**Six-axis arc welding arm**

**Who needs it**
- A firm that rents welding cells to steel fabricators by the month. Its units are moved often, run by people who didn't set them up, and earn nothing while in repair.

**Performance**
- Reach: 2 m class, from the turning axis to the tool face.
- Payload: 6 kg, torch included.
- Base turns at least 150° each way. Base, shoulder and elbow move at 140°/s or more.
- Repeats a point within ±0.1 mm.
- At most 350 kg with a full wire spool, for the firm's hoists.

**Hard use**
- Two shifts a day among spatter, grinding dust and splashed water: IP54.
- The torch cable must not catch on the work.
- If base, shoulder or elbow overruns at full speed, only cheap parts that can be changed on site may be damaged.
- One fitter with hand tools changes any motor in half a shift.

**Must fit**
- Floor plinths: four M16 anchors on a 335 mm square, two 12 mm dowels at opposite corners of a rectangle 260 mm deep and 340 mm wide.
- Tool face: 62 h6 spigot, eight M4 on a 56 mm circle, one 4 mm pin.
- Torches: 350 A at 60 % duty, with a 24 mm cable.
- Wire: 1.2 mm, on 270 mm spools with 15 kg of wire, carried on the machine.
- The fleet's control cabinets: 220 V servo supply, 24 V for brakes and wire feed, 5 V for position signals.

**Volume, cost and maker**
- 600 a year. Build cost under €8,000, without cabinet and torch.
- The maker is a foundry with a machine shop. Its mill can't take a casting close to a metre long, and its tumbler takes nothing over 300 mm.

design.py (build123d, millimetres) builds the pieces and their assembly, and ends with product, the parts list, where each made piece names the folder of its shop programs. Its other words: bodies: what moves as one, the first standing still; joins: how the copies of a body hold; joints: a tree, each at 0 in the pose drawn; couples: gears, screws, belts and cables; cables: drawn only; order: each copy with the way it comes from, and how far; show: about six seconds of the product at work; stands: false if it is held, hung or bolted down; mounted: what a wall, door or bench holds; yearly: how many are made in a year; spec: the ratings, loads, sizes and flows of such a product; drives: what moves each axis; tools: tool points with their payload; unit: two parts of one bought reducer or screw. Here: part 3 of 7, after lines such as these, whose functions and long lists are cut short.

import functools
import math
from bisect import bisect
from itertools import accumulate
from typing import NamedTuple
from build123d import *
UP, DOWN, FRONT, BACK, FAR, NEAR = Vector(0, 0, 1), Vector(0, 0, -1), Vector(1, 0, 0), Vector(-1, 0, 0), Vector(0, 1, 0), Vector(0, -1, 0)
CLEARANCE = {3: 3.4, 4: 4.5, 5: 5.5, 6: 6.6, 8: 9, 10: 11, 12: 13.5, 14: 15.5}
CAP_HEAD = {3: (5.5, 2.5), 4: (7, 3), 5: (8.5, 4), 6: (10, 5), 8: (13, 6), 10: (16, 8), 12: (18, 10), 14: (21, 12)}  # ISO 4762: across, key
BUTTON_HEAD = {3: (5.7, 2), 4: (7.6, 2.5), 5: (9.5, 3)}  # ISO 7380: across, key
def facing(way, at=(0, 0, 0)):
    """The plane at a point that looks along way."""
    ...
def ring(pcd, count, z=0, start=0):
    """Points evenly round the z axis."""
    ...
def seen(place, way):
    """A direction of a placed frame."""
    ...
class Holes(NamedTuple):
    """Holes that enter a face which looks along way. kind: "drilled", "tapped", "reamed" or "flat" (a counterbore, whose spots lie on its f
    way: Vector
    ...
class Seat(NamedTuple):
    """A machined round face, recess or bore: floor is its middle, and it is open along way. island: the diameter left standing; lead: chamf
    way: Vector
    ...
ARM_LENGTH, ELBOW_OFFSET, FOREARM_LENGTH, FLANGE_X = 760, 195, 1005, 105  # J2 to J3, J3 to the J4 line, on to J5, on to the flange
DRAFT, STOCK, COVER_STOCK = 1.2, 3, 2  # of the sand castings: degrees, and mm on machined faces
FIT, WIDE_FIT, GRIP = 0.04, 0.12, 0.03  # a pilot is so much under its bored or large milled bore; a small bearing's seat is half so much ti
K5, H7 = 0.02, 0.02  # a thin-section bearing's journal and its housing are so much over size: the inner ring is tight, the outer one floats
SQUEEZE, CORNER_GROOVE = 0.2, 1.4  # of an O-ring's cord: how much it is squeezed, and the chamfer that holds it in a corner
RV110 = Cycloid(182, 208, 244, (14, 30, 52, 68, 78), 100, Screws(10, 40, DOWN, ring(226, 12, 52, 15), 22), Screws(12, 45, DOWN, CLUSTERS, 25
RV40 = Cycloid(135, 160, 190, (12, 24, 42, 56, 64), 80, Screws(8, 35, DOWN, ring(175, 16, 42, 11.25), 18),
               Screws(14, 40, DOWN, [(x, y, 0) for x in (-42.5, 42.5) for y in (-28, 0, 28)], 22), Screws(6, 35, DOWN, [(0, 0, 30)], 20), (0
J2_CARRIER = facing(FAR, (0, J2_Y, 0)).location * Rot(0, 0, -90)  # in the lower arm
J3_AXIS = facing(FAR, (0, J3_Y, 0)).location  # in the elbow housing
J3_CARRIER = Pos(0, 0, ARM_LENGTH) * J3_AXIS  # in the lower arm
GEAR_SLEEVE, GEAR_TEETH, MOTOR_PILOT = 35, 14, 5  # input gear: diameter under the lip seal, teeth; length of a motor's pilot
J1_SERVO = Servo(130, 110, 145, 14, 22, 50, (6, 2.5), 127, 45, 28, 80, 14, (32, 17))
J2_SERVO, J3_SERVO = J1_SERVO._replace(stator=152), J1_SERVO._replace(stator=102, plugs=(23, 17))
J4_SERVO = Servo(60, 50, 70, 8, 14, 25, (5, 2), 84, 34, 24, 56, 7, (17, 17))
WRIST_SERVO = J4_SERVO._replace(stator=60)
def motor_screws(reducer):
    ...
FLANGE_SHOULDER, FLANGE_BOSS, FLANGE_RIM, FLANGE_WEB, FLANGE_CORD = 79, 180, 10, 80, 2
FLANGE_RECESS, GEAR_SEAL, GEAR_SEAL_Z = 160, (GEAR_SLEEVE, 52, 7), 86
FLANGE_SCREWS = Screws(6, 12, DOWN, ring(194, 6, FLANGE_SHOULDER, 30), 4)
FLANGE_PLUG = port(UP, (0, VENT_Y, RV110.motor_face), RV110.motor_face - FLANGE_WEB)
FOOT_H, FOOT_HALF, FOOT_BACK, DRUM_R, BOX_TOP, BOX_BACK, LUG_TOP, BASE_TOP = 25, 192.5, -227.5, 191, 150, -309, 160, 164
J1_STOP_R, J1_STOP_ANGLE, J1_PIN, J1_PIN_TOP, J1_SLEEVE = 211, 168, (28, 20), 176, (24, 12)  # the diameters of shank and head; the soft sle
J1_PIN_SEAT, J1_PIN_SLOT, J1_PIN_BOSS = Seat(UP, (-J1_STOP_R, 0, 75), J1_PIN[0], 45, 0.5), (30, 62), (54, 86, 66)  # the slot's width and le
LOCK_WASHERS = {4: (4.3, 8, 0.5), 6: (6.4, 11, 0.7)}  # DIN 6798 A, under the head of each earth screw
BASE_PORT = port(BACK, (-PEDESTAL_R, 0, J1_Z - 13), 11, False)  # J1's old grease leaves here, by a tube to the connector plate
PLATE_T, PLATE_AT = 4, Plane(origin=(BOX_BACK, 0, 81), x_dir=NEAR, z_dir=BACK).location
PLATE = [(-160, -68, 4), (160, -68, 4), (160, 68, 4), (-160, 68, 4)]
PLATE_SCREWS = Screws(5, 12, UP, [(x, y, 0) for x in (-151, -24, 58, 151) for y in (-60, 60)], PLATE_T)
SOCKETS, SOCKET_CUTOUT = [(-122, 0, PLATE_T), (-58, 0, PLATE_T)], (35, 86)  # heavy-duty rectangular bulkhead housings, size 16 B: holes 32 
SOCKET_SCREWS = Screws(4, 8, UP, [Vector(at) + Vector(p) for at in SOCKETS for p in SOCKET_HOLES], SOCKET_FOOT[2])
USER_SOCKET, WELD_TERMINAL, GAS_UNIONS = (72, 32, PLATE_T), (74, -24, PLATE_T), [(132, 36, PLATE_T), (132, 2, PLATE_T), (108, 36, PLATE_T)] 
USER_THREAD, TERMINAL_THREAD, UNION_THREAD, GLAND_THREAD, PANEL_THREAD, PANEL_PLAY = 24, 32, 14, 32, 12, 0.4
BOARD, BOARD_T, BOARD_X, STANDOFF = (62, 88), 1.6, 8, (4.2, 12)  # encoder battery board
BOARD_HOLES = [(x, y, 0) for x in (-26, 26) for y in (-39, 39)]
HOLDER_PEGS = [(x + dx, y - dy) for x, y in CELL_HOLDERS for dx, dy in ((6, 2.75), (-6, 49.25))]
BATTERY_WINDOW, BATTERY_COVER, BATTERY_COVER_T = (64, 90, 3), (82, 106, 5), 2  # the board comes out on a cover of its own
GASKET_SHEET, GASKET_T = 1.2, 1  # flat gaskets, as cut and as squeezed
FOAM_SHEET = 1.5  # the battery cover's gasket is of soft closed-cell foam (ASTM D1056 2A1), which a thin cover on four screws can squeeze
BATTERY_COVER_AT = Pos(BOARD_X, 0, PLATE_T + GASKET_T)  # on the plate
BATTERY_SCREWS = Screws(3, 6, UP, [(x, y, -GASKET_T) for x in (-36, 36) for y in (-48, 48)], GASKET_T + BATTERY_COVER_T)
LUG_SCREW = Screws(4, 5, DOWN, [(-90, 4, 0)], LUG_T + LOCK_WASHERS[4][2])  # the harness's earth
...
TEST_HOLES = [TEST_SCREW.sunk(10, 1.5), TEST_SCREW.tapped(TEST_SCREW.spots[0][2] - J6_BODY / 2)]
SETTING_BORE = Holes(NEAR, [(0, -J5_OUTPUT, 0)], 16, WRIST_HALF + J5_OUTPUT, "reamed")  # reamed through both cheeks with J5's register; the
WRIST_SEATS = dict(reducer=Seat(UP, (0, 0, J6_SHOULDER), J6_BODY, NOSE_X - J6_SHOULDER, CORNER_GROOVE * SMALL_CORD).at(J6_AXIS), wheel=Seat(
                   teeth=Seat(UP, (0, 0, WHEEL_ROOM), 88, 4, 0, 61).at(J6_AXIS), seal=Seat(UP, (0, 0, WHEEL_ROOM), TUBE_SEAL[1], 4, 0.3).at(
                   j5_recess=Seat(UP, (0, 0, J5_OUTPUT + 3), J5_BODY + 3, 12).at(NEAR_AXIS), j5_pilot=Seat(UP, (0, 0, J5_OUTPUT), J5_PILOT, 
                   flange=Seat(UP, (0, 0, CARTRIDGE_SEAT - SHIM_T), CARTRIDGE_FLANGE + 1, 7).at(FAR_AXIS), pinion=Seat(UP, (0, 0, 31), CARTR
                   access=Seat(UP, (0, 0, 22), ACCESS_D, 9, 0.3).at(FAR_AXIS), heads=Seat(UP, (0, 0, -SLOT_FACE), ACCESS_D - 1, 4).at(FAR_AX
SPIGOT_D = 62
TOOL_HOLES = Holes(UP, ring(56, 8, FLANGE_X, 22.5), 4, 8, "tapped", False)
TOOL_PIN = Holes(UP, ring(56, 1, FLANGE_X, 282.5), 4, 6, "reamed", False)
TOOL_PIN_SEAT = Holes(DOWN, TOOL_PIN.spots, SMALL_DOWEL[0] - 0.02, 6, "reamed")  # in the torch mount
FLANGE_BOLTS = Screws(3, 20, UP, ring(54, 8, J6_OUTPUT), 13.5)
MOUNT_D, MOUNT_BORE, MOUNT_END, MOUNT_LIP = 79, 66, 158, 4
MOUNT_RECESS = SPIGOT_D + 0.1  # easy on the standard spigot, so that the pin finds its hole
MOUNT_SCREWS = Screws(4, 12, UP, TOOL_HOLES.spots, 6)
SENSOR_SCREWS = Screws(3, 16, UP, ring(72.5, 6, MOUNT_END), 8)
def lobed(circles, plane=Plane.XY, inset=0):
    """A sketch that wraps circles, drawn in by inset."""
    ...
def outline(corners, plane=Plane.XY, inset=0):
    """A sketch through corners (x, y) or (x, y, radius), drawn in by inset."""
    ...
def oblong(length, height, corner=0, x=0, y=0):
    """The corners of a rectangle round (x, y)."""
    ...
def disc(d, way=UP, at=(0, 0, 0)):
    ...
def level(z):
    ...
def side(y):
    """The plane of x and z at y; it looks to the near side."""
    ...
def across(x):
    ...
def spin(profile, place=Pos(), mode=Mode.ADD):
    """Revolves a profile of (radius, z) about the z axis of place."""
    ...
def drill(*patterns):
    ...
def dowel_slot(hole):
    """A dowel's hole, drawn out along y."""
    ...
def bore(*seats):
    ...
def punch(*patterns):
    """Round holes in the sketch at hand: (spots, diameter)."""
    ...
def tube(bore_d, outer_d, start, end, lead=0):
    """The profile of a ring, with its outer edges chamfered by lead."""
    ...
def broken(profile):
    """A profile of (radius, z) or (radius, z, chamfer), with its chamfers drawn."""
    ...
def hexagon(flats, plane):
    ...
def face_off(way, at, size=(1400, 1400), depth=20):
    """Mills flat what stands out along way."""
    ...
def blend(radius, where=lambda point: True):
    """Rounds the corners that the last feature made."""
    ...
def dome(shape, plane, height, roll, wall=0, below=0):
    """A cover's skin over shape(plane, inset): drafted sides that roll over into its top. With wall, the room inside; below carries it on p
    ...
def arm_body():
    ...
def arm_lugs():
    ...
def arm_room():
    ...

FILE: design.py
def make_lower_arm():
    with BuildPart() as arm:
        add(arm_body())
        add(arm_lugs())
        add(arm_room(), mode=Mode.SUBTRACT)
        bore(*ARM_SEATS.values())
        for spot in CLAMPS + ANCHOR_PLATES:
            face_off(NEAR, spot, (70, 28), 12)
        drill(RV110.carrier_screws.at(J2_CARRIER).clear(), RV40.carrier_screws.at(J3_CARRIER).clear(), *ARM_PLUGS, *ARM_ZEROS, *[lock.tapped() for lock in ARM_LOCKS], *CUP_THREADS, CLAMP_SCREWS.tapped(), ARM_EARTH.tapped())
    return arm.part


def zero_notch(axis, start, end):
    width, depth = J4_NOTCH
    extrude(axis * lobed([(0, BARREL_D / 2 - depth + width / 2, width / 2), (0, BARREL_D / 2 + width, width / 2)], level(start)), end - start, dir=seen(axis, UP), mode=Mode.SUBTRACT)


@functools.cache
def elbow_body():
    with BuildPart() as neck:
        extrude(outline(NECK, side(0)), NECK_NEAR, taper=3)
        extrude(outline(NECK, side(0)), -NECK_WEB_Y, taper=3)
        fillet(faces().sort_by(Axis.Y)[0].edges(), 2.5)
    with BuildPart() as web:
        extrude(outline(NECK_WEB, side(0), 0.5), -NECK_FAR, taper=3)
        fillet(faces().sort_by(Axis.Y)[-1].edges(), 2.5)
    with BuildPart() as lobe:
        extrude(J4_AXIS * lobed(LOBES, level(J4_BACK - 7), 0.3), 23)
        extrude(outline([(J4_BACK - 6.5, 0), (J4_BACK - STOCK, 160), (J4_MOTOR_X + STOCK, 160), (J4_MOTOR_X + 6.5, 0)]), 300, mode=Mode.INTERSECT)
    with BuildPart() as hatch:
        extrude(outline(HATCH, side(0), -2), -HATCH_Y + STOCK, taper=DRAFT)
        extrude(outline(HATCH_POCKET, side(-20)), 70, mode=Mode.SUBTRACT, taper=-DRAFT)
        for x, _, z in HATCH_BLOCK_SCREWS.spots:
            extrude(outline(oblong(18, 26, 4, x + 2, z - 3), side(-10)), -HATCH_Y + STOCK - 10, taper=DRAFT)
    with BuildSketch(side(0)) as hub:
        Circle(ELBOW_HUB_D / 2)
        add([outline(FEEDER_PAD), *(lobed([(0.8 * x, 0.8 * z, root), (x, z, r)]) for spots, r, root in ((STOP_SPOTS, *STOP_LOBE), (J3_ZERO.spots, 14, 20)) for x, _, z in spots)])
        fillet([v for v in vertices() if abs(math.hypot(v.X, v.Y) - ELBOW_HUB_D / 2) < 0.01 and v.Y], 10)
    with BuildPart() as body:
        spin(tube(0, BARREL_D, J4_BACK - 5, J4_NOSE + STOCK), J4_AXIS)
        add([neck.part, web.part, lobe.part])
        extrude(outline(NECK_RIB, side(0), 0.2), NECK_RIB_Y, taper=DRAFT)
        extrude(hub.sketch, -ELBOW_FACE + STOCK, taper=DRAFT)
        extrude(disc(ELBOW_HUB_D, FAR), COLLAR_Y, taper=DRAFT)
        for x in TOP_LUGS:
            extrude(outline(oblong(TOP_LUG[0], 40, 2, x, ELBOW_OFFSET + TOP_LUG[1] - 19.3), side(0)), TOP_LUG[2], both=True, taper=DRAFT)
            blend(2)
        add(hatch.part)
        extrude(LEAD_PLATE_AT * disc(LEAD_PLATE[0] + 4, UP, (0, 0, -6)), 6 + STOCK, taper=5)
    return body.part


@functools.cache
def elbow_well():
    """The room of J3's motor and reducer."""
    with BuildPart() as well:
        spin([(0, STOCK), (WELL_D / 2, STOCK, 2), (WELL_D / 2 + 3, 120), (0, 120)], facing(FAR, (0, ELBOW_MOTOR_Y, 0)).location)
        spin([(0, -20), (RV40.body / 2 - 4, -20), (RV40.body / 2 - 2, -STOCK), (RV40.body / 2 - STOCK, 16 - STOCK), (66, 16 - STOCK), (65, 25), (BAFFLE_D / 2, 25), (BAFFLE_D / 2, 31),
              (J3_SERVO.pilot / 2 - STOCK, 31), (J3_SERVO.pilot / 2 - STOCK, 45), (0, 45)],
             facing(FAR, (0, ELBOW_FACE, 0)).location)
        extrude(outline(WELL_RIB, side(0)), -ELBOW_MOTOR_Y, mode=Mode.SUBTRACT)
    return well.part


@functools.cache
def elbow_room():
    with BuildPart() as room:
        spin(CHAMBER, J4_AXIS)
        extrude(outline(NECK_ROOM, side(NECK_WEB_Y - NECK_WALL)), NECK_WEB_Y + NECK_NEAR - 2 * NECK_WALL)
        extrude(outline(FAR_ROOM, side(NECK_FAR - NECK_WALL), 0.5), NECK_FAR)
        extrude(outline(HATCH_WINDOW, side(-30)), 60)
        extrude(LEAD_PLATE_AT * disc(LEAD_WINDOW, UP, (0, 0, -15)), 25)
    return room.part


def make_elbow_housing():
    with BuildPart() as elbow:
        add(elbow_body())
        add([elbow_room(), elbow_well()], mode=Mode.SUBTRACT)
        face_off(NEAR, (210, HATCH_Y, 185), (166, 184), STOCK + 1)
        face_off(BACK, (J4_BACK, 40, ELBOW_OFFSET), (246, BARREL_D + 2), 8)
        extrude(outline(oblong(*MOTOR_FACE), facing(FAR, (0, ELBOW_MOTOR_Y, 0))), STOCK + 1, mode=Mode.SUBTRACT)
        zero_notch(J4_AXIS, J4_NOTCH_X, J4_NOSE + STOCK)
        face_off(FRONT, (J4_MOTOR_X, 78 + 50, ELBOW_OFFSET), (100, 130), 8)
        face_off(BACK, (FEEDER_PAD_X, 0, 0))
        bore(*ELBOW_SEATS.values(), *J3_STOP_SEATS)
        with BuildSketch(Plane(J4_AXIS * Pos(0, 0, J4_BACK))):
            with Locations((J4_CENTRES, 0)):
                SlotCenterToCenter(J4_MOTOR_SLOT, J4_SERVO.pilot + FIT)
            with Locations(*[(p.X, p.Y) for p in J4_MOTOR_SCREWS.spots]):
                SlotCenterToCenter(J4_MOTOR_SLOT, CLEARANCE[5])
        extrude(amount=J4_MOTOR_X - J4_BACK, mode=Mode.SUBTRACT)
        drill(RV40.case_screws.at(J3_AXIS).tapped(), motor_screws(RV40).at(J3_AXIS).tapped(), J3_STOPS.tapped(), J3_ZERO, J3_ZERO_WAY, J4_CASE_SCREWS.at(J4_AXIS).tapped(), BELT_COVER_SCREWS.at(J4_AXIS).tapped(),
              COVER_DOWELS.at(J4_AXIS), HARNESS_COVER_SCREWS.tapped(), LEAD_PLATE_SCREWS.at(LEAD_PLATE_AT).tapped(12), FEEDER_BRACKET_SCREWS.tapped(), HATCH_BLOCK_SCREWS.tapped(), ELBOW_EARTH.tapped(), NECK_PLUG, J3_PLUG, TOP_HOLES)
    return elbow.part


def cover_casting(shape, plane, height, roll, wall, spots, boss=12):
    """A cast cover's body, with stock on its joint face, and its room, which leaves a boss at each screw."""
    with BuildPart() as room:
        add(dome(shape, plane, height, roll, wall, COVER_STOCK))
        with Locations(*[facing(plane.z_dir, spot).offset(-STOCK) for spot in spots]):
            Cone(boss / 2, boss / 2 + 0.03 * height, height + STOCK, align=(Align.CENTER, Align.CENTER, Align.MIN), mode=Mode.SUBTRACT)
    return dome(shape, plane, height, roll, 0, COVER_STOCK), room.part

@functools.cache
def belt_cover_casting():
    plane = Plane(origin=(0, 0, J4_BACK), x_dir=FRONT, z_dir=DOWN)
    body, room = cover_casting(lambda at, inset: lobed(LOBES, at, inset), plane, J4_BACK - BELT_COVER_X, 14, COVER_WALL, COVER_BOSSES, 15)
    with BuildPart() as cored:
        add(room)
        extrude(disc(SLEEVE_FACE.d + 8, UP, (0, 0, BELT_COVER_X + 2)), 6, taper=10, mode=Mode.SUBTRACT)
    return body, cored.part


def make_belt_cover():
    body, room = belt_cover_casting()
    with BuildPart() as cover:
        add(body)
        add(room, mode=Mode.SUBTRACT)
        face_off(UP, (0, 0, J4_BACK))
        bore(SLEEVE_SEAT, SLEEVE_FACE)
        drill(BELT_COVER_SCREWS.clear(), BELT_COVER_SCALLOPS, COVER_DOWEL_HOLE, SLEEVE_SCREWS.tapped(SLEEVE_PILOT[1]))
        dowel_slot(COVER_DOWEL_SLOT)
    return cover.part


@functools.cache
def harness_cover_casting():
    body, room = cover_casting(lambda at, inset: outline(HARNESS_COVER, at, inset), side(HATCH_Y), HARNESS_COVER_H, 19, COVER_WALL, HARNESS_COVER_SCREWS.spots, 16)
    with BuildPart() as spouted:
        add(body)
        split(bisect_by=Plane(origin=(SPOUT_AT[0], HATCH_Y, SPOUT_AT[1]), z_dir=SPOUT_WAY + NEAR * 0.04), keep=Keep.BOTTOM)
    return spouted.part, room


def make_harness_cover():
    body, room = harness_cover_casting()
    with BuildPart() as cover:
        add(body)
        add(room, mode=Mode.SUBTRACT)
        face_off(FAR, (0, HATCH_Y, 0))
        drill(HARNESS_COVER_SCREWS.clear(), HARNESS_COVER_SCREWS.sunk(8, HARNESS_COVER_H - COVER_SEAT + 1), SPARE_ENTRIES)
    return cover.part


@functools.cache
def extension_body():
    with BuildPart() as ribs:
        flank = [(RIB_HALF, -BARREL_D), (RIB_HALF, 1.5 - WAIST_R, 5), (RIB_HALF + 10, 5 - WAIST_R)]
        flank += [(y, -z, *r) for y, z, *r in flank[::-1]]
        extrude(outline(flank + [(-y, z, *r) for y, z, *r in flank[::-1]], across(EXTENSION_FLANGE - 3)), 172)
        extrude(disc(BARREL_D - 0.6, FRONT, (SHAFT_END, 0, 0)), 200, mode=Mode.INTERSECT)
    with BuildPart() as body:
        spin(EXTENSION, FOREARM_AXIS)
        extrude(outline(oblong(EXTENSION_END - SHAFT_END + 2 * STOCK + 3, 200, 0, (SHAFT_END + EXTENSION_END) / 2), side(0)), 80, both=True, taper=DRAFT, mode=Mode.INTERSECT)
        add(ribs.part)
        extrude(outline(oblong(WINDOW_PLATE[0] + 6, WINDOW_PLATE[1] + 8, WINDOW_PLATE[2] + 3, WINDOW_X), side(0)), WINDOW_Y + STOCK, both=True, taper=2)
        blend(3)
    return body.part


@functools.cache
def extension_room():
    with BuildPart() as room:
        spin([(0, SHAFT_END - 8), (WAIST_BORE / 2, SHAFT_END - 8), (WAIST_BORE / 2, EXTENSION_WEB - 2, 4), (TUNNEL_D / 2, EXTENSION_WEB - 2), (TUNNEL_D / 2, EXTENSION_END + 8), (0, EXTENSION_END + 8)], FOREARM_AXIS)
        extrude(outline(oblong(*WINDOW, WINDOW_X), side(0)), WINDOW_Y + STOCK + 1, both=True)
    return room.part


def make_extension():
    cutter, out, width = HEAD_RELIEF
    with BuildPart() as extension:
        add(extension_body())
        add(extension_room(), mode=Mode.SUBTRACT)
        face_off(BACK, (SHAFT_END, 0, 0))
        face_off(FRONT, (EXTENSION_END, 0, 0))
        for window in WINDOWS:
            face_off(seen(window, UP), window.position, (WINDOW_PLATE[0] + 6, 100), STOCK + 1)
        bore(*EXTENSION_SEATS.values())
        drill(Holes(UP, [Vector(p.X, p.Y).normalized() * out + UP * EXTENSION_FLANGE for p in EXTENSION_SCREWS.spots], cutter, width, "flat").at(FOREARM_AXIS))
        drill(EXTENSION_SCREWS.at(FOREARM_AXIS).clear(), WAY_FACES.at(FOREARM_AXIS), SCREW_WAYS.at(FOREARM_AXIS), EXTENSION_THREADS, FRONT_DOWEL_HOLE, EXTENSION_DOWEL,
              *[WINDOW_SCREWS.at(window).tapped() for window in WINDOWS])
        dowel_slot(FRONT_DOWEL_SLOT)
    return extension.part


@functools.cache
def forearm_body():
    with BuildPart() as chin:
        spin([(0, EXTENSION_END - STOCK - 2), (BARREL_D / 2, EXTENSION_END - STOCK), (BARREL_D / 2, 512), (BEAM_FACE - 4, 560), (BEAM_FACE - 4, 650), (0, 650)], FOREARM_AXIS)
        extrude(outline(CHIN, side(0)), 90, both=True, taper=BEAM_DRAFT, mode=Mode.INTERSECT)
    with BuildPart() as pocket:
        with BuildSketch(side(-BEAM_FLOOR)):
            add(lobed(BEAM, inset=BEAM_EDGE + BEAM_RIM + 0.5))
            add(disc(104, UP, (FOREARM_LENGTH, 0, 0)), mode=Mode.SUBTRACT)
            fillet(vertices().sort_by(Axis.X)[-2:], 3)
        extrude(amount=20, taper=-2)
        fillet(faces().sort_by(Axis.Y)[-1].edges(), 2)
    with BuildPart() as body:
        extrude(lobed(BEAM, side(0)), BEAM_FACE + STOCK, both=True, taper=BEAM_DRAFT)
        add(chin.part)
        blend(2)
        add([pocket.part, pocket.part.mirror(Plane.XZ)], mode=Mode.SUBTRACT)
        extrude(outline(NOSE_PAD, side(0)), -BEAM_FACE - STOCK + 0.5, taper=DRAFT)
        sunk = extrude(outline(oblong(*CHIN_PANEL), side(0)), 90, both=True, taper=-DRAFT, mode=Mode.PRIVATE)
        add(sunk - extrude(disc(BARREL_D - 3, FRONT, (EXTENSION_END, 0, 0)), 40, mode=Mode.PRIVATE), mode=Mode.SUBTRACT)
        for place in MOTOR_PLACES:
            extrude(place * outline(oblong(MOTOR_PLATE[0] + 4, MOTOR_PLATE[1] + 2, 10), level(-2)), 4, taper=10)
    return body.part


@functools.cache
def forearm_bosses():
    with BuildPart() as bosses:
        for x, z, way in BEAM_BOSSES:
            for y in (-73, 73):
                extrude(disc(16, way, Vector(x, y, z) - way * 14), 14, taper=8)
    return bosses.part


@functools.cache
def forearm_room():
    length, inner, height = LEDGE
    with BuildPart() as room:
        extrude(outline(TUNNEL, across(REAR_WALL)), ROOF_END + 30 - REAR_WALL)
        extrude(lobed([(548, -100, 25), (900, -100, 25), (900, 20, 59 - ROOF + 3), (680, -73, 200 - ROOF), (556, 85, 42 - ROOF)], side(0)), 70, both=True, mode=Mode.INTERSECT)
        extrude(outline([(ROOF_END, -BEAM_INSIDE, 25), (1080, -BEAM_INSIDE), (1080, BEAM_INSIDE), (ROOF_END, BEAM_INSIDE, 25)], level(-80)), 200)
        extrude(outline([(575, -80), (840, -80), (840, 30), (575, 30)], side(0)), BEAM_INSIDE, both=True)
        for x, y, _ in UNDER_SCREWS.spots:
            extrude(outline(oblong(length, 30, 4, x, math.copysign(inner + 15, y)), level(LEDGE_Z)), height, mode=Mode.SUBTRACT)
        extrude(disc(TUNNEL_D, FRONT, (EXTENSION_END - 8, 0, 0)), 40)
        extrude(disc(J5_BODY - 2 * STOCK, FAR, (FOREARM_LENGTH, 0, 0)), BEAM_FACE + STOCK + 1, both=True)
        for place in MOTOR_PLACES:
            extrude(place * outline(oblong(*MOTOR_WINDOW), level(-12)), 15)
    return room.part


def make_forearm():
    with BuildPart() as forearm:
        add(forearm_body())
        add(forearm_bosses())
        add(forearm_room(), mode=Mode.SUBTRACT)
        face_off(BACK, (EXTENSION_END, 0, 0))
        for way in (NEAR, FAR):
            face_off(way, way * BEAM_FACE + FRONT * 800)
        for place in MOTOR_PLACES:
            extrude(place * outline(oblong(MOTOR_PLATE[0] + 6, MOTOR_PLATE[1] + 4, 8)), 20, mode=Mode.SUBTRACT)
        bore(*FOREARM_SEATS.values(), FORK_GROOVE, FOREARM_HEADS)
        drill(FOREARM_SCREWS.clear(), DOWEL_SEATS, J5_ZERO, J5_CASE_SCREWS.at(J5_DRIVE).tapped(J5_SEAT - BEAM_INSIDE), UNDER_SCREWS.tapped(LEDGE[2]), *FIXTURE_HOLES,
              *[screws.tapped() for screws in LONG_COVER_SCREWS], *[MOTOR_PLATE_SCREWS.at(place).tapped(MOTOR_SEAT - BEAM_INSIDE) for place in MOTOR_PLACES])
    return forearm.part


@functools.cache
def long_cover_casting():
    joint = side(-BEAM_FACE - GASKET_T)
    return cover_casting(lambda at, inset: lobed(BEAM, at, inset + BEAM_EDGE), joint, LONG_COVER_H, 16, LONG_COVER_WALL, [(x, joint.origin.Y, z) for x, z in COVER_SPOTS])


@functools.cache
def make_near_cover():
    body, room = long_cover_casting()
    with BuildPart() as cover:
        add(body)
        add(room, mode=Mode.SUBTRACT)
        face_off(FAR, (800, -BEAM_FACE - GASKET_T, 0))
        drill(LONG_COVER_SCREWS[0].clear(), LONG_COVER_SCREWS[0].sunk(8, 20))
    return cover.part


def make_far_cover():
    with BuildPart() as cover:
        add(make_near_cover())
        mirror(about=Plane.XZ, mode=Mode.REPLACE)
    return cover.part


@functools.cache
def wrist_body():
    parting = across(NOSE_X + STOCK)
    with BuildPart() as cheeks:
        extrude(lobed([(0, 0, CHEEK_R), (50, 0, CHEEK_R + 4)], side(0)), 70, both=True)
        extrude(outline(oblong(2 * WRIST_HALF - 2, 130), across(60)), -110, taper=DRAFT, mode=Mode.INTERSECT)
        fillet([e for e in edges() if abs(e.center().Y) > 50 and e.center().X < 55], 4)
    with BuildPart() as body:
        extrude(outline(NOSE, parting), NOSE_BACK - NOSE_X - STOCK, taper=DRAFT)
        fillet(faces().sort_by(Axis.X)[0].edges(), 4)
        add(cheeks.part)
        blend(3)
        spin([(0, WRIST_CONE[0][1]), (*WRIST_CONE[0], 6), WRIST_CONE[1], (0, WRIST_CONE[1][1])], J6_AXIS)
        blend(3)
        extrude(outline([(-60, -SLOT_HALF - 1.8), (SLOT_END, -SLOT_HALF, 2), (SLOT_END, SLOT_HALF, 2), (-60, SLOT_HALF + 1.8)]), 80, both=True, mode=Mode.SUBTRACT)
        for hand in (-1, 1):
            extrude(lobed([(x, hand * z, r) for x, z, r in CABLE_LIP], side(0)), SLOT_HALF + 4, both=True)
    return body.part


@functools.cache
def wrist_room():
    with BuildPart() as room:
        spin([(0, 30), (40, 30, 4), (41, J6_SHOULDER + STOCK), (J6_BODY / 2 - 4, J6_SHOULDER + STOCK), (J6_BODY / 2 - 2.5, NOSE_X + STOCK), (J6_BODY / 2 - 4, 115), (0, 115)], J6_AXIS)
    return room.part


def make_wrist_housing():
    with BuildPart() as wrist:
        add(wrist_body())
        add(wrist_room(), mode=Mode.SUBTRACT)
        face_off(FRONT, (NOSE_X, 0, 0))
        bore(*WRIST_SEATS.values())
        drill(J6_CASE_SCREWS.at(J6_AXIS).tapped(), NOSE_SCREWS.at(J6_AXIS).tapped(), CARTRIDGE_SCREWS.at(FAR_AXIS).tapped(), J5_OUTPUT_SCREWS.at(NEAR_AXIS).clear(), WRIST_ZERO, SETTING_BORE, *WRIST_PLUGS, *TEST_HOLES)
    return wrist.part


# ---- Turned and milled pieces

FLANGE_PROFILE = broken([(20, FLANGE_WEB), (FLANGE_RECESS / 2, FLANGE_WEB), (FLANGE_RECESS / 2, FLANGE_SHOULDER - FLANGE_RIM, 0.5), ((RV110.body - WIDE_FIT) / 2, FLANGE_SHOULDER - FLANGE_RIM, 0.5),
                         ((RV110.body - WIDE_FIT) / 2, FLANGE_SHOULDER, 1), (FLANGE_BOSS / 2 - 0.2, FLANGE_SHOULDER), (FLANGE_BOSS / 2 - 0.2, RV110.motor_face, 1), (J1_SERVO.pilot / 2, RV110.motor_face, 0.5),
                         (J1_SERVO.pilot / 2, RV110.motor_face - MOTOR_PILOT - 1), (GEAR_SEAL[1] / 2, RV110.motor_face - MOTOR_PILOT - 1, 0.5), (GEAR_SEAL[1] / 2, GEAR_SEAL_Z), (20, GEAR_SEAL_Z)])
FLANGE_HOLES = [FLANGE_SCREWS.sunk(11, FLANGE_RIM - FLANGE_SCREWS.grip), FLANGE_SCREWS.clear(), motor_screws(RV110).tapped(), FLANGE_PLUG]


@functools.cache
def make_motor_flange():
    with BuildPart() as flange:
        spin(FLANGE_PROFILE)
        drill(*FLANGE_HOLES)
    return flange.part


CUP_PROFILE = broken([(CLEARANCE[CUP_SCREW.d] / 2, 0), (CUP[1] / 2, 0), (CUP[1] / 2, CUP[2], 0.3), (CUP[0] / 2, CUP[2]), (CUP[0] / 2, CUP_FLOOR), (CLEARANCE[CUP_SCREW.d] / 2, CUP_FLOOR)])


@functools.cache
def make_crush_cup():
    with BuildPart() as cup:
        spin(CUP_PROFILE)
    return cup.part


J1_PIN_PROFILE = broken([(0, J1_PIN_SEAT.floor[2]), (J1_PIN[0] / 2 + GRIP / 2, J1_PIN_SEAT.floor[2], 1), (J1_PIN[0] / 2 + GRIP / 2, J1_PIN_TOP - J1_SLEEVE[1] - 1, 0.5), (J1_PIN[1] / 2, J1_PIN_TOP - J1_SLEEVE[1] - 1),
                         (J1_PIN[1] / 2, J1_PIN_TOP, 0.5), (0, J1_PIN_TOP)])


def make_j1_stop_pin():
    with BuildPart() as pin:
        spin(J1_PIN_PROFILE)
    return pin.part


STOP_PROFILE = broken([(STOP_BUSH[0] / 2, -STOP_DEPTH), ((STOP_FOOT[0] - FIT) / 2, -STOP_DEPTH, 0.5), ((STOP_FOOT[0] - FIT) / 2, STOP_FOOT[1], 0.5), (STOP_BUSH[1] / 2, STOP_FOOT[1]), (STOP_NECK[0] / 2, STOP_NECK[1]),
                       (STOP_NECK[0] / 2, STOP_NECK[2]), (STOP_BUSH[1] / 2, STOP_NECK[2]), (STOP_BUSH[1] / 2, STOP_BUSH[2], 0.5), (STOP_BUSH[0] / 2, STOP_BUSH[2])])


@functools.cache
def make_stop_bush():
    with BuildPart() as bush:
        spin(STOP_PROFILE)
    return bush.part


SPINDLE_PROFILE = broken([(0, 0), (SPINDLE_FLANGE[0] / 2, 0, 0.5), (SPINDLE_FLANGE[0] / 2, SPINDLE_FLANGE[1], 0.5), (SPINDLE_D / 2 - 0.05, SPINDLE_FLANGE[1]), (SPINDLE_D / 2 - 0.05, SPINDLE_L, 1), (0, SPINDLE_L)])


def make_spindle():
    with BuildPart() as spindle:
        spin(SPINDLE_PROFILE)
        drill(SPINDLE_SCREWS.tapped(SPINDLE_FLANGE[1]), BRAKE_THREAD)
    return spindle.part


def make_brake_spring():
    wire, d, _, _, fitted_length = BRAKE_SPRING
    with BuildPart() as spring:
        spin(tube(d - 2 * wire, d, 0, fitted_length))
    return spring.part


SHAFT_PROFILE = broken([(SHAFT_BORE / 2, J4_OUTPUT + 2, 0.5), (SLEEVE_RING_SEAT / 2, J4_OUTPUT + 2), (SLEEVE_RING_SEAT / 2, J4_OUTPUT - 1.5),
                        ((SHAFT_TUBE - FIT) / 2, J4_OUTPUT - 1.5, 0.5), ((SHAFT_TUBE - FIT) / 2, J4_OUTPUT), (J4_BOLTED / 2, J4_OUTPUT, 1), (J4_BOLTED / 2, J4_OUTPUT + J4_OUTPUT_SCREWS.grip),
                        (SHAFT_TUBE / 2, J4_OUTPUT + J4_OUTPUT_SCREWS.grip), (SHAFT_TUBE / 2, J4_BEARING_X), ((J4_BEARING[0] + K5) / 2, J4_BEARING_X, 0.5), ((J4_BEARING[0] + K5) / 2, J4_BEARING_X + J4_BEARING[2]),
                        (J4_SEAL[0] / 2, J4_BEARING_X + J4_BEARING[2], 2), (J4_SEAL[0] / 2, SHAFT_FLANGE), (BARREL_D / 2, SHAFT_FLANGE, 0.5), (BARREL_D / 2, SHAFT_END, 0.5), ((SHAFT_PILOT - WIDE_FIT) / 2, SHAFT_END),
                        ((SHAFT_PILOT - WIDE_FIT) / 2, SHAFT_END + 3, 0.5), (SHAFT_BORE / 2, SHAFT_END + 3, 1)])
SHAFT_HOLES = [SHAFT_WAYS, J4_OUTPUT_SCREWS.clear(), EXTENSION_SCREWS.tapped(SHAFT_END - SHAFT_FLANGE), SHAFT_DOWEL]


def make_forearm_shaft():
    with BuildPart() as shaft:
        spin(SHAFT_PROFILE)
        drill(*SHAFT_HOLES)
        zero_notch(Pos(), SHAFT_FLANGE, SHAFT_END)
    return shaft.part


SLEEVE_PROFILE = broken([(SLEEVE_BORE / 2, SLEEVE_ROOT - SLEEVE_FLANGE[1], 1), (SLEEVE_FLANGE[0] / 2, SLEEVE_ROOT - SLEEVE_FLANGE[1], 0.5), (SLEEVE_FLANGE[0] / 2, SLEEVE_ROOT), ((SLEEVE_PILOT[0] - FIT) / 2, SLEEVE_ROOT),
                         ((SLEEVE_PILOT[0] - FIT) / 2, SLEEVE_ROOT + SLEEVE_PILOT[1]), (SLEEVE_D / 2, SLEEVE_ROOT + SLEEVE_PILOT[1] + 1), (SLEEVE_D / 2, SLEEVE_END, 0.8), (SLEEVE_BORE / 2, SLEEVE_END, 0.5)])


def make_guide_sleeve():
    with BuildPart() as sleeve:
        spin(SLEEVE_PROFILE)
        drill(SLEEVE_SCREWS.clear())
    return sleeve.part


DRUM_PROFILE = broken([(LEAD_DRUM[0] / 2, J4_CASE_END), (DRUM_FOOT[0] / 2, J4_CASE_END), (DRUM_FOOT[0] / 2, J4_CASE_END + DRUM_FOOT[1], 0.5), (LEAD_DRUM[1] / 2, J4_CASE_END + DRUM_FOOT[1]),
                       (LEAD_DRUM[1] / 2, DRUM_END - 4), (LEAD_DRUM[1] / 2 - 1, DRUM_END, 0.3), (LEAD_DRUM[0] / 2, DRUM_END, 0.3)])


def make_lead_drum():
    with BuildPart() as lead_drum:
        spin(DRUM_PROFILE)
        drill(DRUM_SCREWS.clear())
    return lead_drum.part


def land(teeth):
    """The outer radius of a pulley's teeth."""
    return teeth * BELT_PITCH / math.tau - BELT_LAND


def groove(teeth):
    """The circles of one groove on the x axis: tip, root, tip."""
    reach = land(teeth) - GROOVE_TIP - 0.01
    x = math.sqrt(reach ** 2 - (GROOVE_MOUTH / 2) ** 2)
    return [(x, -GROOVE_MOUTH / 2, GROOVE_TIP), (land(teeth) - GROOVE_DEPTH + GROOVE_R, 0, -GROOVE_R), (x, GROOVE_MOUTH / 2, GROOVE_TIP)]


def cut_grooves(teeth):
    with BuildSketch(level(PULLEY_LIP)) as grooves:
        Circle(land(teeth) + 1)
        add(lobed([(*tuple(Vector(x, y).rotate(Axis.Z, 360 * k / teeth))[:2], r) for k in range(teeth) for x, y, r in groove(teeth)]), mode=Mode.SUBTRACT)
    extrude(grooves.sketch, PULLEY_W, mode=Mode.SUBTRACT)


def keyway(servo, start, end):
    """Cuts the keyway for a motor's key, on the +x side."""
    width, height = servo.key
    extrude(outline(oblong(servo.shaft / 2 + height + KEY_PLAY, width, 0, (servo.shaft / 2 + height + KEY_PLAY) / 2), level(start)), end - start, mode=Mode.SUBTRACT)


def pulley_rim(teeth):
    return [(land(teeth) + 2, PULLEY_LIP), (land(teeth), PULLEY_LIP), (land(teeth), PULLEY_W)]


PULLEY_PROFILE = broken([(J4_SERVO.shaft / 2, 0), (land(PULLEY_TEETH) + 2, 0), *pulley_rim(PULLEY_TEETH), (J4_SERVO.shaft / 2, PULLEY_W, 0.3)])
J4_PULLEY_PROFILE = broken([(J4_BORE / 2, 0), (J4_HUB_D / 2, 0), (J4_HUB_D / 2, -PULLEY_PILOT, 0.3), (land(J4_PULLEY_TEETH) + 2, -PULLEY_PILOT), *pulley_rim(J4_PULLEY_TEETH), (J4_BORE / 2, PULLEY_W, 0.3)])
J4_PULLEY_AT = Pos(0, 0, J4_HUB) * Rot(180, 0, 0)


@functools.cache
def make_pulley():
    with BuildPart() as pulley:
        spin(PULLEY_PROFILE)
        cut_grooves(PULLEY_TEETH)
        keyway(J4_SERVO, 0, PULLEY_W)
        drill(PULLEY_SCREW, Holes(FAR, PULLEY_SCREW.spots, PULLEY_SCREW.d, 4, "flat"))
    return pulley.part


def make_large_pulley():
    with BuildPart() as pulley:
        spin(J4_PULLEY_PROFILE)
        cut_grooves(J4_PULLEY_TEETH)
        drill(J4_PULLEY_SCREWS.at(J4_PULLEY_AT.inverse()).clear())
    return pulley.part


PINION_SEAT = PINION_BEARING[1] - GRIP / 2

CARTRIDGE_PROFILE = broken([(PINION_SEAT / 2, PINION_BEARINGS_Y[0], 0.3), ((CARTRIDGE_PILOT - FIT) / 2, PINION_BEARINGS_Y[0], 0.5), ((CARTRIDGE_PILOT - FIT) / 2, CARTRIDGE_SEAT), (CARTRIDGE_FLANGE / 2, CARTRIDGE_SEAT, 0.5),
                            (CARTRIDGE_FLANGE / 2, CARTRIDGE_SCREWS.seats()[0].Z, 0.5), ((FORK_BEARING[0] + K5) / 2, CARTRIDGE_SCREWS.seats()[0].Z), ((FORK_BEARING[0] + K5) / 2, CARTRIDGE_END, 1),
                            (PINION_SEAT / 2, CARTRIDGE_END, 0.5), (PINION_SEAT / 2, PINION_BEARINGS_Y[1]), (12, PINION_BEARINGS_Y[1]), (12, PINION_BEARINGS_Y[0] + PINION_BEARING[2]),
                            (PINION_SEAT / 2, PINION_BEARINGS_Y[0] + PINION_BEARING[2])])


def make_pinion_cartridge():
    with BuildPart() as cartridge:
        spin(CARTRIDGE_PROFILE)
        spin(tube(CARTRIDGE_GROOVE[0], CARTRIDGE_FLANGE, *CARTRIDGE_GROOVE[1:]), mode=Mode.SUBTRACT)
        drill(CARTRIDGE_SCREWS.clear())
    return cartridge.part


NOSE_SEATS = dict(seal=Seat(UP, (0, 0, NOSE_X), NOSE_SEAL[1], NOSE_T, 0.5), way=Seat(UP, (0, 0, NOSE_X - NOSE_SPIGOT), SPIGOT_D + 4, NOSE_SPIGOT))
NOSE_HOLES = [NOSE_SCREWS.sunk(10, NOSE_T - NOSE_SCREWS.grip), NOSE_SCREWS.clear(), J6_ZERO]


def make_nose_plate():
    with BuildPart() as plate:
        extrude(outline(NOSE, level(NOSE_X)), NOSE_T)
        extrude(disc(J6_BODY - WIDE_FIT, DOWN, (0, 0, NOSE_X)), NOSE_SPIGOT)
        chamfer(faces().sort_by(Axis.Z)[0].edges(), 0.5)
        bore(*NOSE_SEATS.values())
        drill(*NOSE_HOLES)
    return plate.part


TOOL_PROFILE = broken([(J6_BORE / 2, SLOT_END + 0.5, 0.5), ((J6_TUBE - FIT) / 2, SLOT_END + 0.5, 0.5), ((J6_TUBE - FIT) / 2, J6_OUTPUT), (SPIGOT_D / 2, J6_OUTPUT, 0.5), (SPIGOT_D / 2, FLANGE_X, 0.5), (J6_BORE / 2, FLANGE_X, 0.5)])
TOOL_FLANGE_HOLES = [FLANGE_BOLTS.sunk(6, FLANGE_X - J6_OUTPUT - FLANGE_BOLTS.grip), FLANGE_BOLTS.clear(), TOOL_HOLES, TOOL_PIN]


def make_tool_flange():
    with BuildPart() as flange:
        spin(TOOL_PROFILE)
        drill(*TOOL_FLANGE_HOLES)
    return flange.part


MOUNT_PROFILE = broken([(J6_BORE / 2, FLANGE_X), (MOUNT_RECESS / 2, FLANGE_X), (MOUNT_RECESS / 2, FLANGE_X - MOUNT_LIP, 0.5), (MOUNT_D / 2, FLANGE_X - MOUNT_LIP, 1), (MOUNT_D / 2, MOUNT_END, 0.5),
                        (MOUNT_BORE / 2, MOUNT_END, 0.5), (MOUNT_BORE / 2, FLANGE_X + MOUNT_SCREWS.grip), (J6_BORE / 2, FLANGE_X + MOUNT_SCREWS.grip)])
MOUNT_HOLES = [MOUNT_SCREWS.clear()._replace(way=DOWN, spots=MOUNT_SCREWS.spots), TOOL_PIN_SEAT, SENSOR_SCREWS.tapped()]


def make_torch_mount():
    with BuildPart() as mount:
        spin(MOUNT_PROFILE)
        drill(*MOUNT_HOLES)
    return mount.part


# ---- Sheet pieces: the flat ones lie on z = 0

PANEL_PARTS = [([USER_SOCKET], USER_THREAD), ([WELD_TERMINAL], TERMINAL_THREAD), (GAS_UNIONS, UNION_THREAD)]
PLATE_THREADS = SOCKET_SCREWS.spots + LUG_SCREW.spots + BAR_SCREWS.at(PLATE_AT.inverse()).spots


def make_connector_plate():
    with BuildPart() as plate:
        with BuildSketch():
            add(outline(PLATE))
            with Locations(*[at[:2] for at in SOCKETS]):
                RectangleRounded(*SOCKET_CUTOUT, 2, mode=Mode.SUBTRACT)
            with Locations((BOARD_X, 0)):
                RectangleRounded(*BATTERY_WINDOW, mode=Mode.SUBTRACT)
            punch((PLATE_SCREWS.spots, CLEARANCE[5]), (PLATE_THREADS, SOCKET_SCREWS.d), (BATTERY_SCREWS.at(BATTERY_COVER_AT).spots, BATTERY_SCREWS.d), *[(spots, d + PANEL_PLAY) for spots, d in PANEL_PARTS])
        extrude(amount=PLATE_T)
    return plate.part


def make_battery_cover():
    with BuildPart() as cover:
        with BuildSketch():
            RectangleRounded(*BATTERY_COVER)
            punch((BATTERY_SCREWS.spots, CLEARANCE[BATTERY_SCREWS.d]), (BOARD_HOLES, STANDOFF[0]))
        extrude(amount=BATTERY_COVER_T)
    return cover.part


def make_battery_gasket():
    with BuildPart() as gasket:
        with BuildSketch():
            RectangleRounded(*BATTERY_COVER)
            RectangleRounded(*BATTERY_WINDOW, mode=Mode.SUBTRACT)
            punch((BATTERY_SCREWS.spots, CLEARANCE[BATTERY_SCREWS.d]))
        extrude(amount=FOAM_SHEET)
    return gasket.part


BAR_SLOTS = [(BAR_X, hand * BAR_Y + edge * (TIE_WAIST + TIE_SLOT[1]) / 2) for hand in (-1, 1) for edge in (-1, 1)]


def make_tie_bar():
    t, low = TIE_T, BAR_Z - BAR_FOOT
    with BuildPart() as bar:
        with BuildSketch(level(BAR_Z - t)):
            add(outline(TIE_BAR))
            with Locations(*BAR_SLOTS):
                SlotOverall(*TIE_SLOT, mode=Mode.SUBTRACT)
        extrude(amount=t)
        for near, far in BAR_LEGS:
            extrude(outline([(BAR_BEND, BAR_Z), (BOX_BACK, BAR_Z, 2 * t), (BOX_BACK, low), (BOX_BACK + t, low), (BOX_BACK + t, BAR_Z - t, t), (BAR_BEND, BAR_Z - t)], side(far)), far - near)
        drill(BAR_SCREWS.clear())
    return bar.part


@functools.cache
def make_tie_bracket():
    (width, height, foot), y, t = TIE_BRACKET, TIE_BRACKET_Y, TIE_T
    with BuildPart() as bracket:
        extrude(outline([(y, height), (y - t, height), (y - t, t, t), (y - foot, t), (y - foot, 0), (y, 0, 2 * t)], across(0)), width / 2, both=True)
        for edge in (-1, 1):
            extrude(outline(oblong(2 * (width - TIE_WAIST), TIE_SLOT[0], 1, edge * (width - TIE_WAIST / 2), TIE_Z), side(0)), 20, mode=Mode.SUBTRACT)
        drill(TIE_BRACKET_SCREWS.clear())
    return bracket.part


SIDE_PLATE_AT = side(SIDE_BOX_Y).location


def make_side_plate():
    with BuildPart() as plate:
        with BuildSketch():
            add(outline(SIDE_BOX))
            punch(*[([(p[0], p[2]) for p in spots], d) for spots, d in ((SIDE_PLATE_SCREWS.spots, CLEARANCE[5]), ([GLAND_AT], GLAND_THREAD + PANEL_PLAY), ([TURRET_UNION], UNION_THREAD + PANEL_PLAY))])
        extrude(amount=PLATE_T)
    return plate.part


def make_turret_lid():
    with BuildPart() as lid:
        with BuildSketch():
            add(disc(2 * TUB_R, UP, (TUB_BACK + TUB_R, 0, 0)))
            add(outline(oblong(2 * TUB_R, 2 * TUB_R + 2, 0, LID_EDGE + TUB_R)), mode=Mode.SUBTRACT)
            fillet(vertices().filter_by(lambda v: abs(v.X - LID_EDGE) < 0.1), 6)
            punch((LID_SCREWS.spots, CLEARANCE[5]))
        extrude(amount=LID_T)
    return lid.part


def make_spool_bracket():
    knee, inside = BRACKET_TOP - BRACKET_T - BRACKET_BEND, PAD_Y + BRACKET_T
    with BuildPart() as bracket:
        extrude(outline(BRACKET, side(inside)), BRACKET_T)
        extrude(outline([(PAD_Y, knee), (inside, knee), (inside, BRACKET_TOP - BRACKET_T, BRACKET_BEND), (BRACKET_REACH, BRACKET_TOP - BRACKET_T), (BRACKET_REACH, BRACKET_TOP), (PAD_Y, BRACKET_TOP, BRACKET_BEND + BRACKET_T)],
                        across(BRACKET_X[0])), BRACKET_X[1] - BRACKET_X[0])
        fillet(edges().filter_by(Axis.Z).group_by(Axis.Y)[-1], 10)
        drill(BRACKET_SCREWS.clear(), SPINDLE_SCREWS.at(SPOOL_AXIS).clear(), CONDUIT_HOLE)
    return bracket.part


def make_guard_disc():
    with BuildPart() as guard:
        with BuildSketch():
            Circle(GUARD_D / 2)
            punch((SPINDLE_SCREWS.spots, SPACER[1] + 0.2))
        extrude(amount=GUARD_T)
    return guard.part


def make_guard_band():
    with BuildPart() as band:
        revolve(outline(tube(GUARD_D - 2 * GUARD_T, GUARD_D, 0, GUARD_W), Plane.XZ), Axis.Z, 360 - GUARD_GAP)
    return band.part


@functools.cache
def make_cable_clamp():
    t, half = CLAMP_T, WELD_CABLE / 2
    with BuildPart() as clamp:
        inner = [(CLAMP_L / 2, 0), (half, 0, 2 * t), (half, CLAMP_H, CLAMP_BEND)]
        outer = [(half + t, CLAMP_H + t, CLAMP_BEND + t), (half + t, t, t), (CLAMP_L / 2, t)]
        extrude(outline(inner + [(-x, *rest) for x, *rest in (outer + inner)[::-1]] + outer, side(0)), CLAMP_W / 2, both=True)
        drill(Holes(UP, [(s * CLAMP_PITCH / 2, 0, t) for s in (-1, 1)], CLEARANCE[5], t))
    return clamp.part


def anchor_outline(end):
    flank = [(ANCHOR_HALF, ANCHOR_FOOT, 6), (ANCHOR_HALF, -6, 4), (ANCHOR_TAB, -13), (ANCHOR_TAB, -end, 4)]
    return flank + [(-x, *rest) for x, *rest in flank[::-1]]


@functools.cache
def make_anchor_plate():
    t, knee = CLAMP_T, -ANCHOR_KNEE
    with BuildPart() as plate:
        extrude(outline([(ANCHOR_FOOT, 0), (ANCHOR_FOOT, t), (knee - t, t, 2 * t), (knee - t, t - ANCHOR_CRANK, t), (-ANCHOR_END, t - ANCHOR_CRANK), (-ANCHOR_END, -ANCHOR_CRANK), (knee, -ANCHOR_CRANK, 2 * t), (knee, 0, t)], across(0)),
                ANCHOR_HALF, both=True)
        with BuildSketch(level(t)):
            add(outline(anchor_outline(ANCHOR_END)))
            with Locations(*TIE_SLOTS):
                SlotOverall(*TIE_SLOT, rotation=90, mode=Mode.SUBTRACT)
            punch((ANCHOR_HOLES, CLEARANCE[5]), ([(0, 0)], CLEARANCE[ARM_EARTH.d]))
        extrude(amount=-ANCHOR_CRANK - t, mode=Mode.INTERSECT)
    return plate.part


def make_lead_plate():
    with BuildPart() as plate:
        with BuildSketch():
            Circle(LEAD_PLATE[0] / 2)
            punch((LEAD_PLATE_SCREWS.spots, CLEARANCE[4]), ([(0, 0)], GROMMET[1]))
        extrude(amount=LEAD_PLATE[1])
    return plate.part


def make_feeder_bracket():
    (near, far), t, back = CHEEKS_Y, SHEET_T, FEEDER_PAD_X - 100
    with BuildPart() as bracket:
        extrude(outline([(back, near), (FEEDER_PAD_X, near, SHEET_BEND + t), (FEEDER_PAD_X, far, SHEET_BEND + t), (back, far), (back, far - t), (FEEDER_PAD_X - t, far - t, SHEET_BEND),
                         (FEEDER_PAD_X - t, near + t, SHEET_BEND), (back, near + t)], level(FEEDER_CHEEK[0][1])), SHELF_Z - FEEDER_CHEEK[0][1])
        extrude(outline(FEEDER_CHEEK, side(0)), 100, mode=Mode.INTERSECT)
        drill(FEEDER_BRACKET_SCREWS.clear())
    return bracket.part


def make_feeder_shelf():
    (start, end, depth), edge, t = SHELF_LIP, SHELF[2][1], SHEET_T
    with BuildPart() as shelf:
        extrude(outline(SHELF, level(SHELF_Z)), t)
        extrude(outline([(edge, SHELF_Z), (edge - SHEET_BEND, SHELF_Z, SHEET_BEND), (edge - SHEET_BEND, SHELF_Z - depth), (edge - SHEET_BEND - t, SHELF_Z - depth), (edge - SHEET_BEND - t, SHELF_Z + t, SHEET_BEND + t),
                         (edge, SHELF_Z + t)], across(start)), end - start)
        drill(FEEDER_SCREWS.tapped(t))
    return shelf.part


def make_insulating_plate():
    with BuildPart() as plate:
        with BuildSketch():
            add(outline(FEEDER_FOOT, inset=-4))
            punch((FEEDER_SCREWS.spots, FEEDER_BUSH[1] + 0.2))
        extrude(amount=INSULATOR_T)
    return plate.part


@functools.cache
def make_window_plate():
    with BuildPart() as plate:
        with BuildSketch():
            RectangleRounded(*WINDOW_PLATE[:3])
            punch((WINDOW_SCREWS.spots, CLEARANCE[4]))
        extrude(amount=WINDOW_PLATE[3])
    return plate.part


@functools.cache
def make_cover_gasket():
    with BuildPart() as gasket:
        with BuildSketch():
            add(lobed(BEAM, inset=BEAM_EDGE))
            add(lobed(BEAM, inset=BEAM_EDGE + BEAM_RIM), mode=Mode.SUBTRACT)
            punch((COVER_SPOTS, LIMITER[1]))
        extrude(amount=GASKET_SHEET)
    return gasket.part


@functools.cache
def make_motor_plate():
    with BuildPart() as plate:
        with BuildSketch():
            RectangleRounded(*MOTOR_PLATE)
            with Locations(*[p[:2] for p in MOTOR_PLATE_SCREWS.spots]):
                SlotCenterToCenter(MOTOR_SLOT, CLEARANCE[5], mode=Mode.SUBTRACT)  # tensions the belt
            punch((WRIST_MOTOR_SCREWS.spots, CLEARANCE[5]), ([(0, 0)], WRIST_SERVO.pilot + 0.2))
        extrude(amount=SHEET_T)
    return plate.part


NUT_THREADS = Holes(UP, ring(J4_SERVO.pcd, 4, SHEET_T, 45), J4_MOTOR_SCREWS.d, SHEET_T, "tapped")


def make_nut_plate():
    with BuildPart() as plate:
        with BuildSketch():
            RectangleRounded(*NUT_PLATE)
            punch((NUT_THREADS.spots, NUT_THREADS.d), ([(0, 0)], J4_SERVO.pilot))
        extrude(amount=SHEET_T)
    return plate.part


def make_shim(bore_d, outer_d, screws):
    with BuildPart() as shim:
        with BuildSketch():
            Circle(outer_d / 2)
            punch(([(0, 0)], bore_d), (screws.spots, CLEARANCE[screws.d]))
        extrude(amount=SHIM_T)
    return shim.part


def make_pinion_shim():
    return make_shim(CARTRIDGE_PILOT + 0.5, CARTRIDGE_FLANGE, CARTRIDGE_SCREWS)


def make_wheel_shim():
    return make_shim(J6_BORE + 5, J6_INPUT_BEARINGS[0][0] - 0.5, WHEEL_SCREWS)


def make_spout_seal():
    with BuildPart() as seal:
        with BuildSketch():
            add(outline(SPOUT_SEAL))
            for d, x, y in SPOUT_LINES:
                with Locations((x, y)):
                    Circle(d / 2, mode=Mode.SUBTRACT)
                    Rectangle(30, SLIT, rotation=0 if x > 0 else 180, align=(Align.MIN, Align.CENTER), mode=Mode.SUBTRACT)
        extrude(amount=SPOUT_SEAL_T)
    return seal.part


def make_under_guard():
    (start, knee), (rise, tail), t = UNDER_X, UNDER_RISE, UNDER_T
    along, out = Vector(1, 0).rotate(Axis.Z, rise), Vector(0, -1).rotate(Axis.Z, rise)
    tip = Vector(knee, LEDGE_Z) + along * tail
    with BuildPart() as guard:
        extrude(outline([(start, LEDGE_Z), (knee, LEDGE_Z, t), (tip.X, tip.Y), tuple(tip + out * t)[:2], (knee + t * math.tan(math.radians(rise / 2)), LEDGE_Z - t, 2 * t), (start, LEDGE_Z - t)], side(0)), UNDER_HALF, both=True)
        fillet([e for e in edges() if abs(e.length - t) < 0.01], 4)
        drill(UNDER_SCREWS.clear())
    return guard.part


def make_battery_board():
    with BuildPart() as board:
        with BuildSketch():
            Rectangle(*BOARD)
            punch((BOARD_HOLES, 3.2), (HOLDER_PEGS, 2.65))
        extrude(amount=BOARD_T)
    return board.part


# ---- Standard parts

@functools.cache
def make_screw(standard, d, length):
    (head, key), high = (CAP_HEAD[d], d) if standard == "ISO4762" else (BUTTON_HEAD[d], 0.55 * d)
    crown = [(head / 2, 0.9 * d), (head / 2 - 0.1 * d, d)] if standard == "ISO4762" else [(head / 2, 0.08 * d), (0.45 * head, 0.22 * d), (0.38 * d, high)]
    with BuildPart() as screw:
        spin([(0, -length), (0.38 * d, -length), (d / 2, 0.12 * d - length), (d / 2, 0), (head / 2, 0), *crown, (0, high)])
        extrude(hexagon(key, level(high)), -0.55 * high, mode=Mode.SUBTRACT)
    return screw.part


@functools.cache
def make_set_screw():
    with BuildPart() as screw:
        spin(broken([(0, -SET_SCREW_L), (PULLEY_SCREW.d / 2, -SET_SCREW_L, 0.5), (PULLEY_SCREW.d / 2, 0), (0, 0)]))
        extrude(hexagon(2, level(0)), -2.3, mode=Mode.SUBTRACT)
    return screw.part


@functools.cache
def make_screw_plug():
    with BuildPart() as plug:
        spin(tube(0, BASE_PORT.d, -8, 0, 0.6))
        extrude(hexagon(5, level(0)), -4, mode=Mode.SUBTRACT)
    return plug.part


@functools.cache
def make_collared(bore_d, outer_d, length, flange, thick):
    """A flanged bush or a blanking plug; its flange stands on z = 0."""
    with BuildPart() as part:
        spin(broken([(bore_d / 2, thick - length), (outer_d / 2, thick - length, 0.3), (outer_d / 2, 0), (flange / 2, 0), (flange / 2, thick), (bore_d / 2, thick)]))
    return part.part


@functools.cache
def make_ring(bore_d, outer_d, start, end, lead=0):
    """A dowel, a standoff or a plain ring."""
    with BuildPart() as part:
        spin(tube(bore_d, outer_d, start, end, lead))
    return part.part


@functools.cache
def make_race(size, outer):
    """A ball bearing's inner ring, or its outer ring with the shields and the balls, which run in the inner ring's track."""
    bore_d, outer_d, width = size
    play = 0.03 if outer else 0
    land_r, track_r, flank = bore_d / 2 + 0.16 * (outer_d - bore_d) + play, bore_d / 2 + 0.11 * (outer_d - bore_d) + play, 0.3 * width + play
    track = [(land_r, 0), (land_r, flank), (track_r, flank), (track_r, width - flank), (land_r, width - flank), (land_r, width)]
    with BuildPart() as race:
        spin(broken([*track, *(((outer_d if outer else bore_d) / 2, z, 0.3) for z in (width, 0))]))
    return race.part


@functools.cache
def make_lip_seal(size):
    """The air side lies on z = 0."""
    r, room, w = size[0] / 2, (size[1] - size[0]) / 2, size[2]
    lip = min(room, w)
    with BuildPart() as seal:
        spin([(r + a * room, b * w) for a, b in ((0.93, 0), (1, 0.1), (1, 0.9), (0.93, 1), (0.72, 1), (0.72, 0.28))] + [(r + a * lip, b * w) for a, b in ((0.3, 0.28), (0.36, 0.85), (0.2, 0.95), (0, 0.72), (0.15, 0.28), (0.15, 0))])
    return seal.part


@functools.cache
def make_o_ring(middle, cord):
    with BuildPart() as seal:
        Torus(middle / 2, cord / 2)
    return seal.part


def on_pilot(body, cord):
    """The O-ring for a groove round a pilot."""
    return body - (1 - 2 * SQUEEZE) * cord, cord


def corner_gap(cord):
    """How far the middle of an O-ring in a chamfered corner lies from both square faces."""
    return CORNER_GROOVE * cord * (1 - math.sqrt(0.5))


def in_corner(pilot, cord):
    return pilot + 2 * corner_gap(cord), cord


def o_ring_groove(body, cord, z):
    spin(tube(body - 2 * (1 - SQUEEZE) * cord, body + 1, z - 0.68 * cord, z + 0.68 * cord), mode=Mode.SUBTRACT)


def face_groove(middle, cord, at=(0, 0, 0)):
    spin(tube(middle - 1.36 * cord, middle + 1.36 * cord, -1, (1 - SQUEEZE) * cord), Pos(at), Mode.SUBTRACT)


@functools.cache
def make_circlip(groove, radial, thick):
    """It sits on the groove's floor; radial is its width, negative in a bore."""
    with BuildPart() as clip:
        with BuildSketch():
            Circle(max(groove, groove + 2 * radial) / 2)
            Circle(min(groove, groove + 2 * radial) / 2, mode=Mode.SUBTRACT)
            Rectangle(groove, groove / 5, align=(Align.MIN, Align.CENTER), mode=Mode.SUBTRACT)
        extrude(amount=thick)
    return clip.part


@functools.cache
def make_lock_washer(d):
    bore_d, outer_d, thick = LOCK_WASHERS[d]
    with BuildPart() as washer:
        with BuildSketch():
            Circle(outer_d / 2)
            Circle(bore_d / 2, mode=Mode.SUBTRACT)
            with PolarLocations(outer_d / 2, 12):
                Rectangle((outer_d - bore_d) / 2, 0.3, mode=Mode.SUBTRACT)
        extrude(amount=thick)
    return washer.part
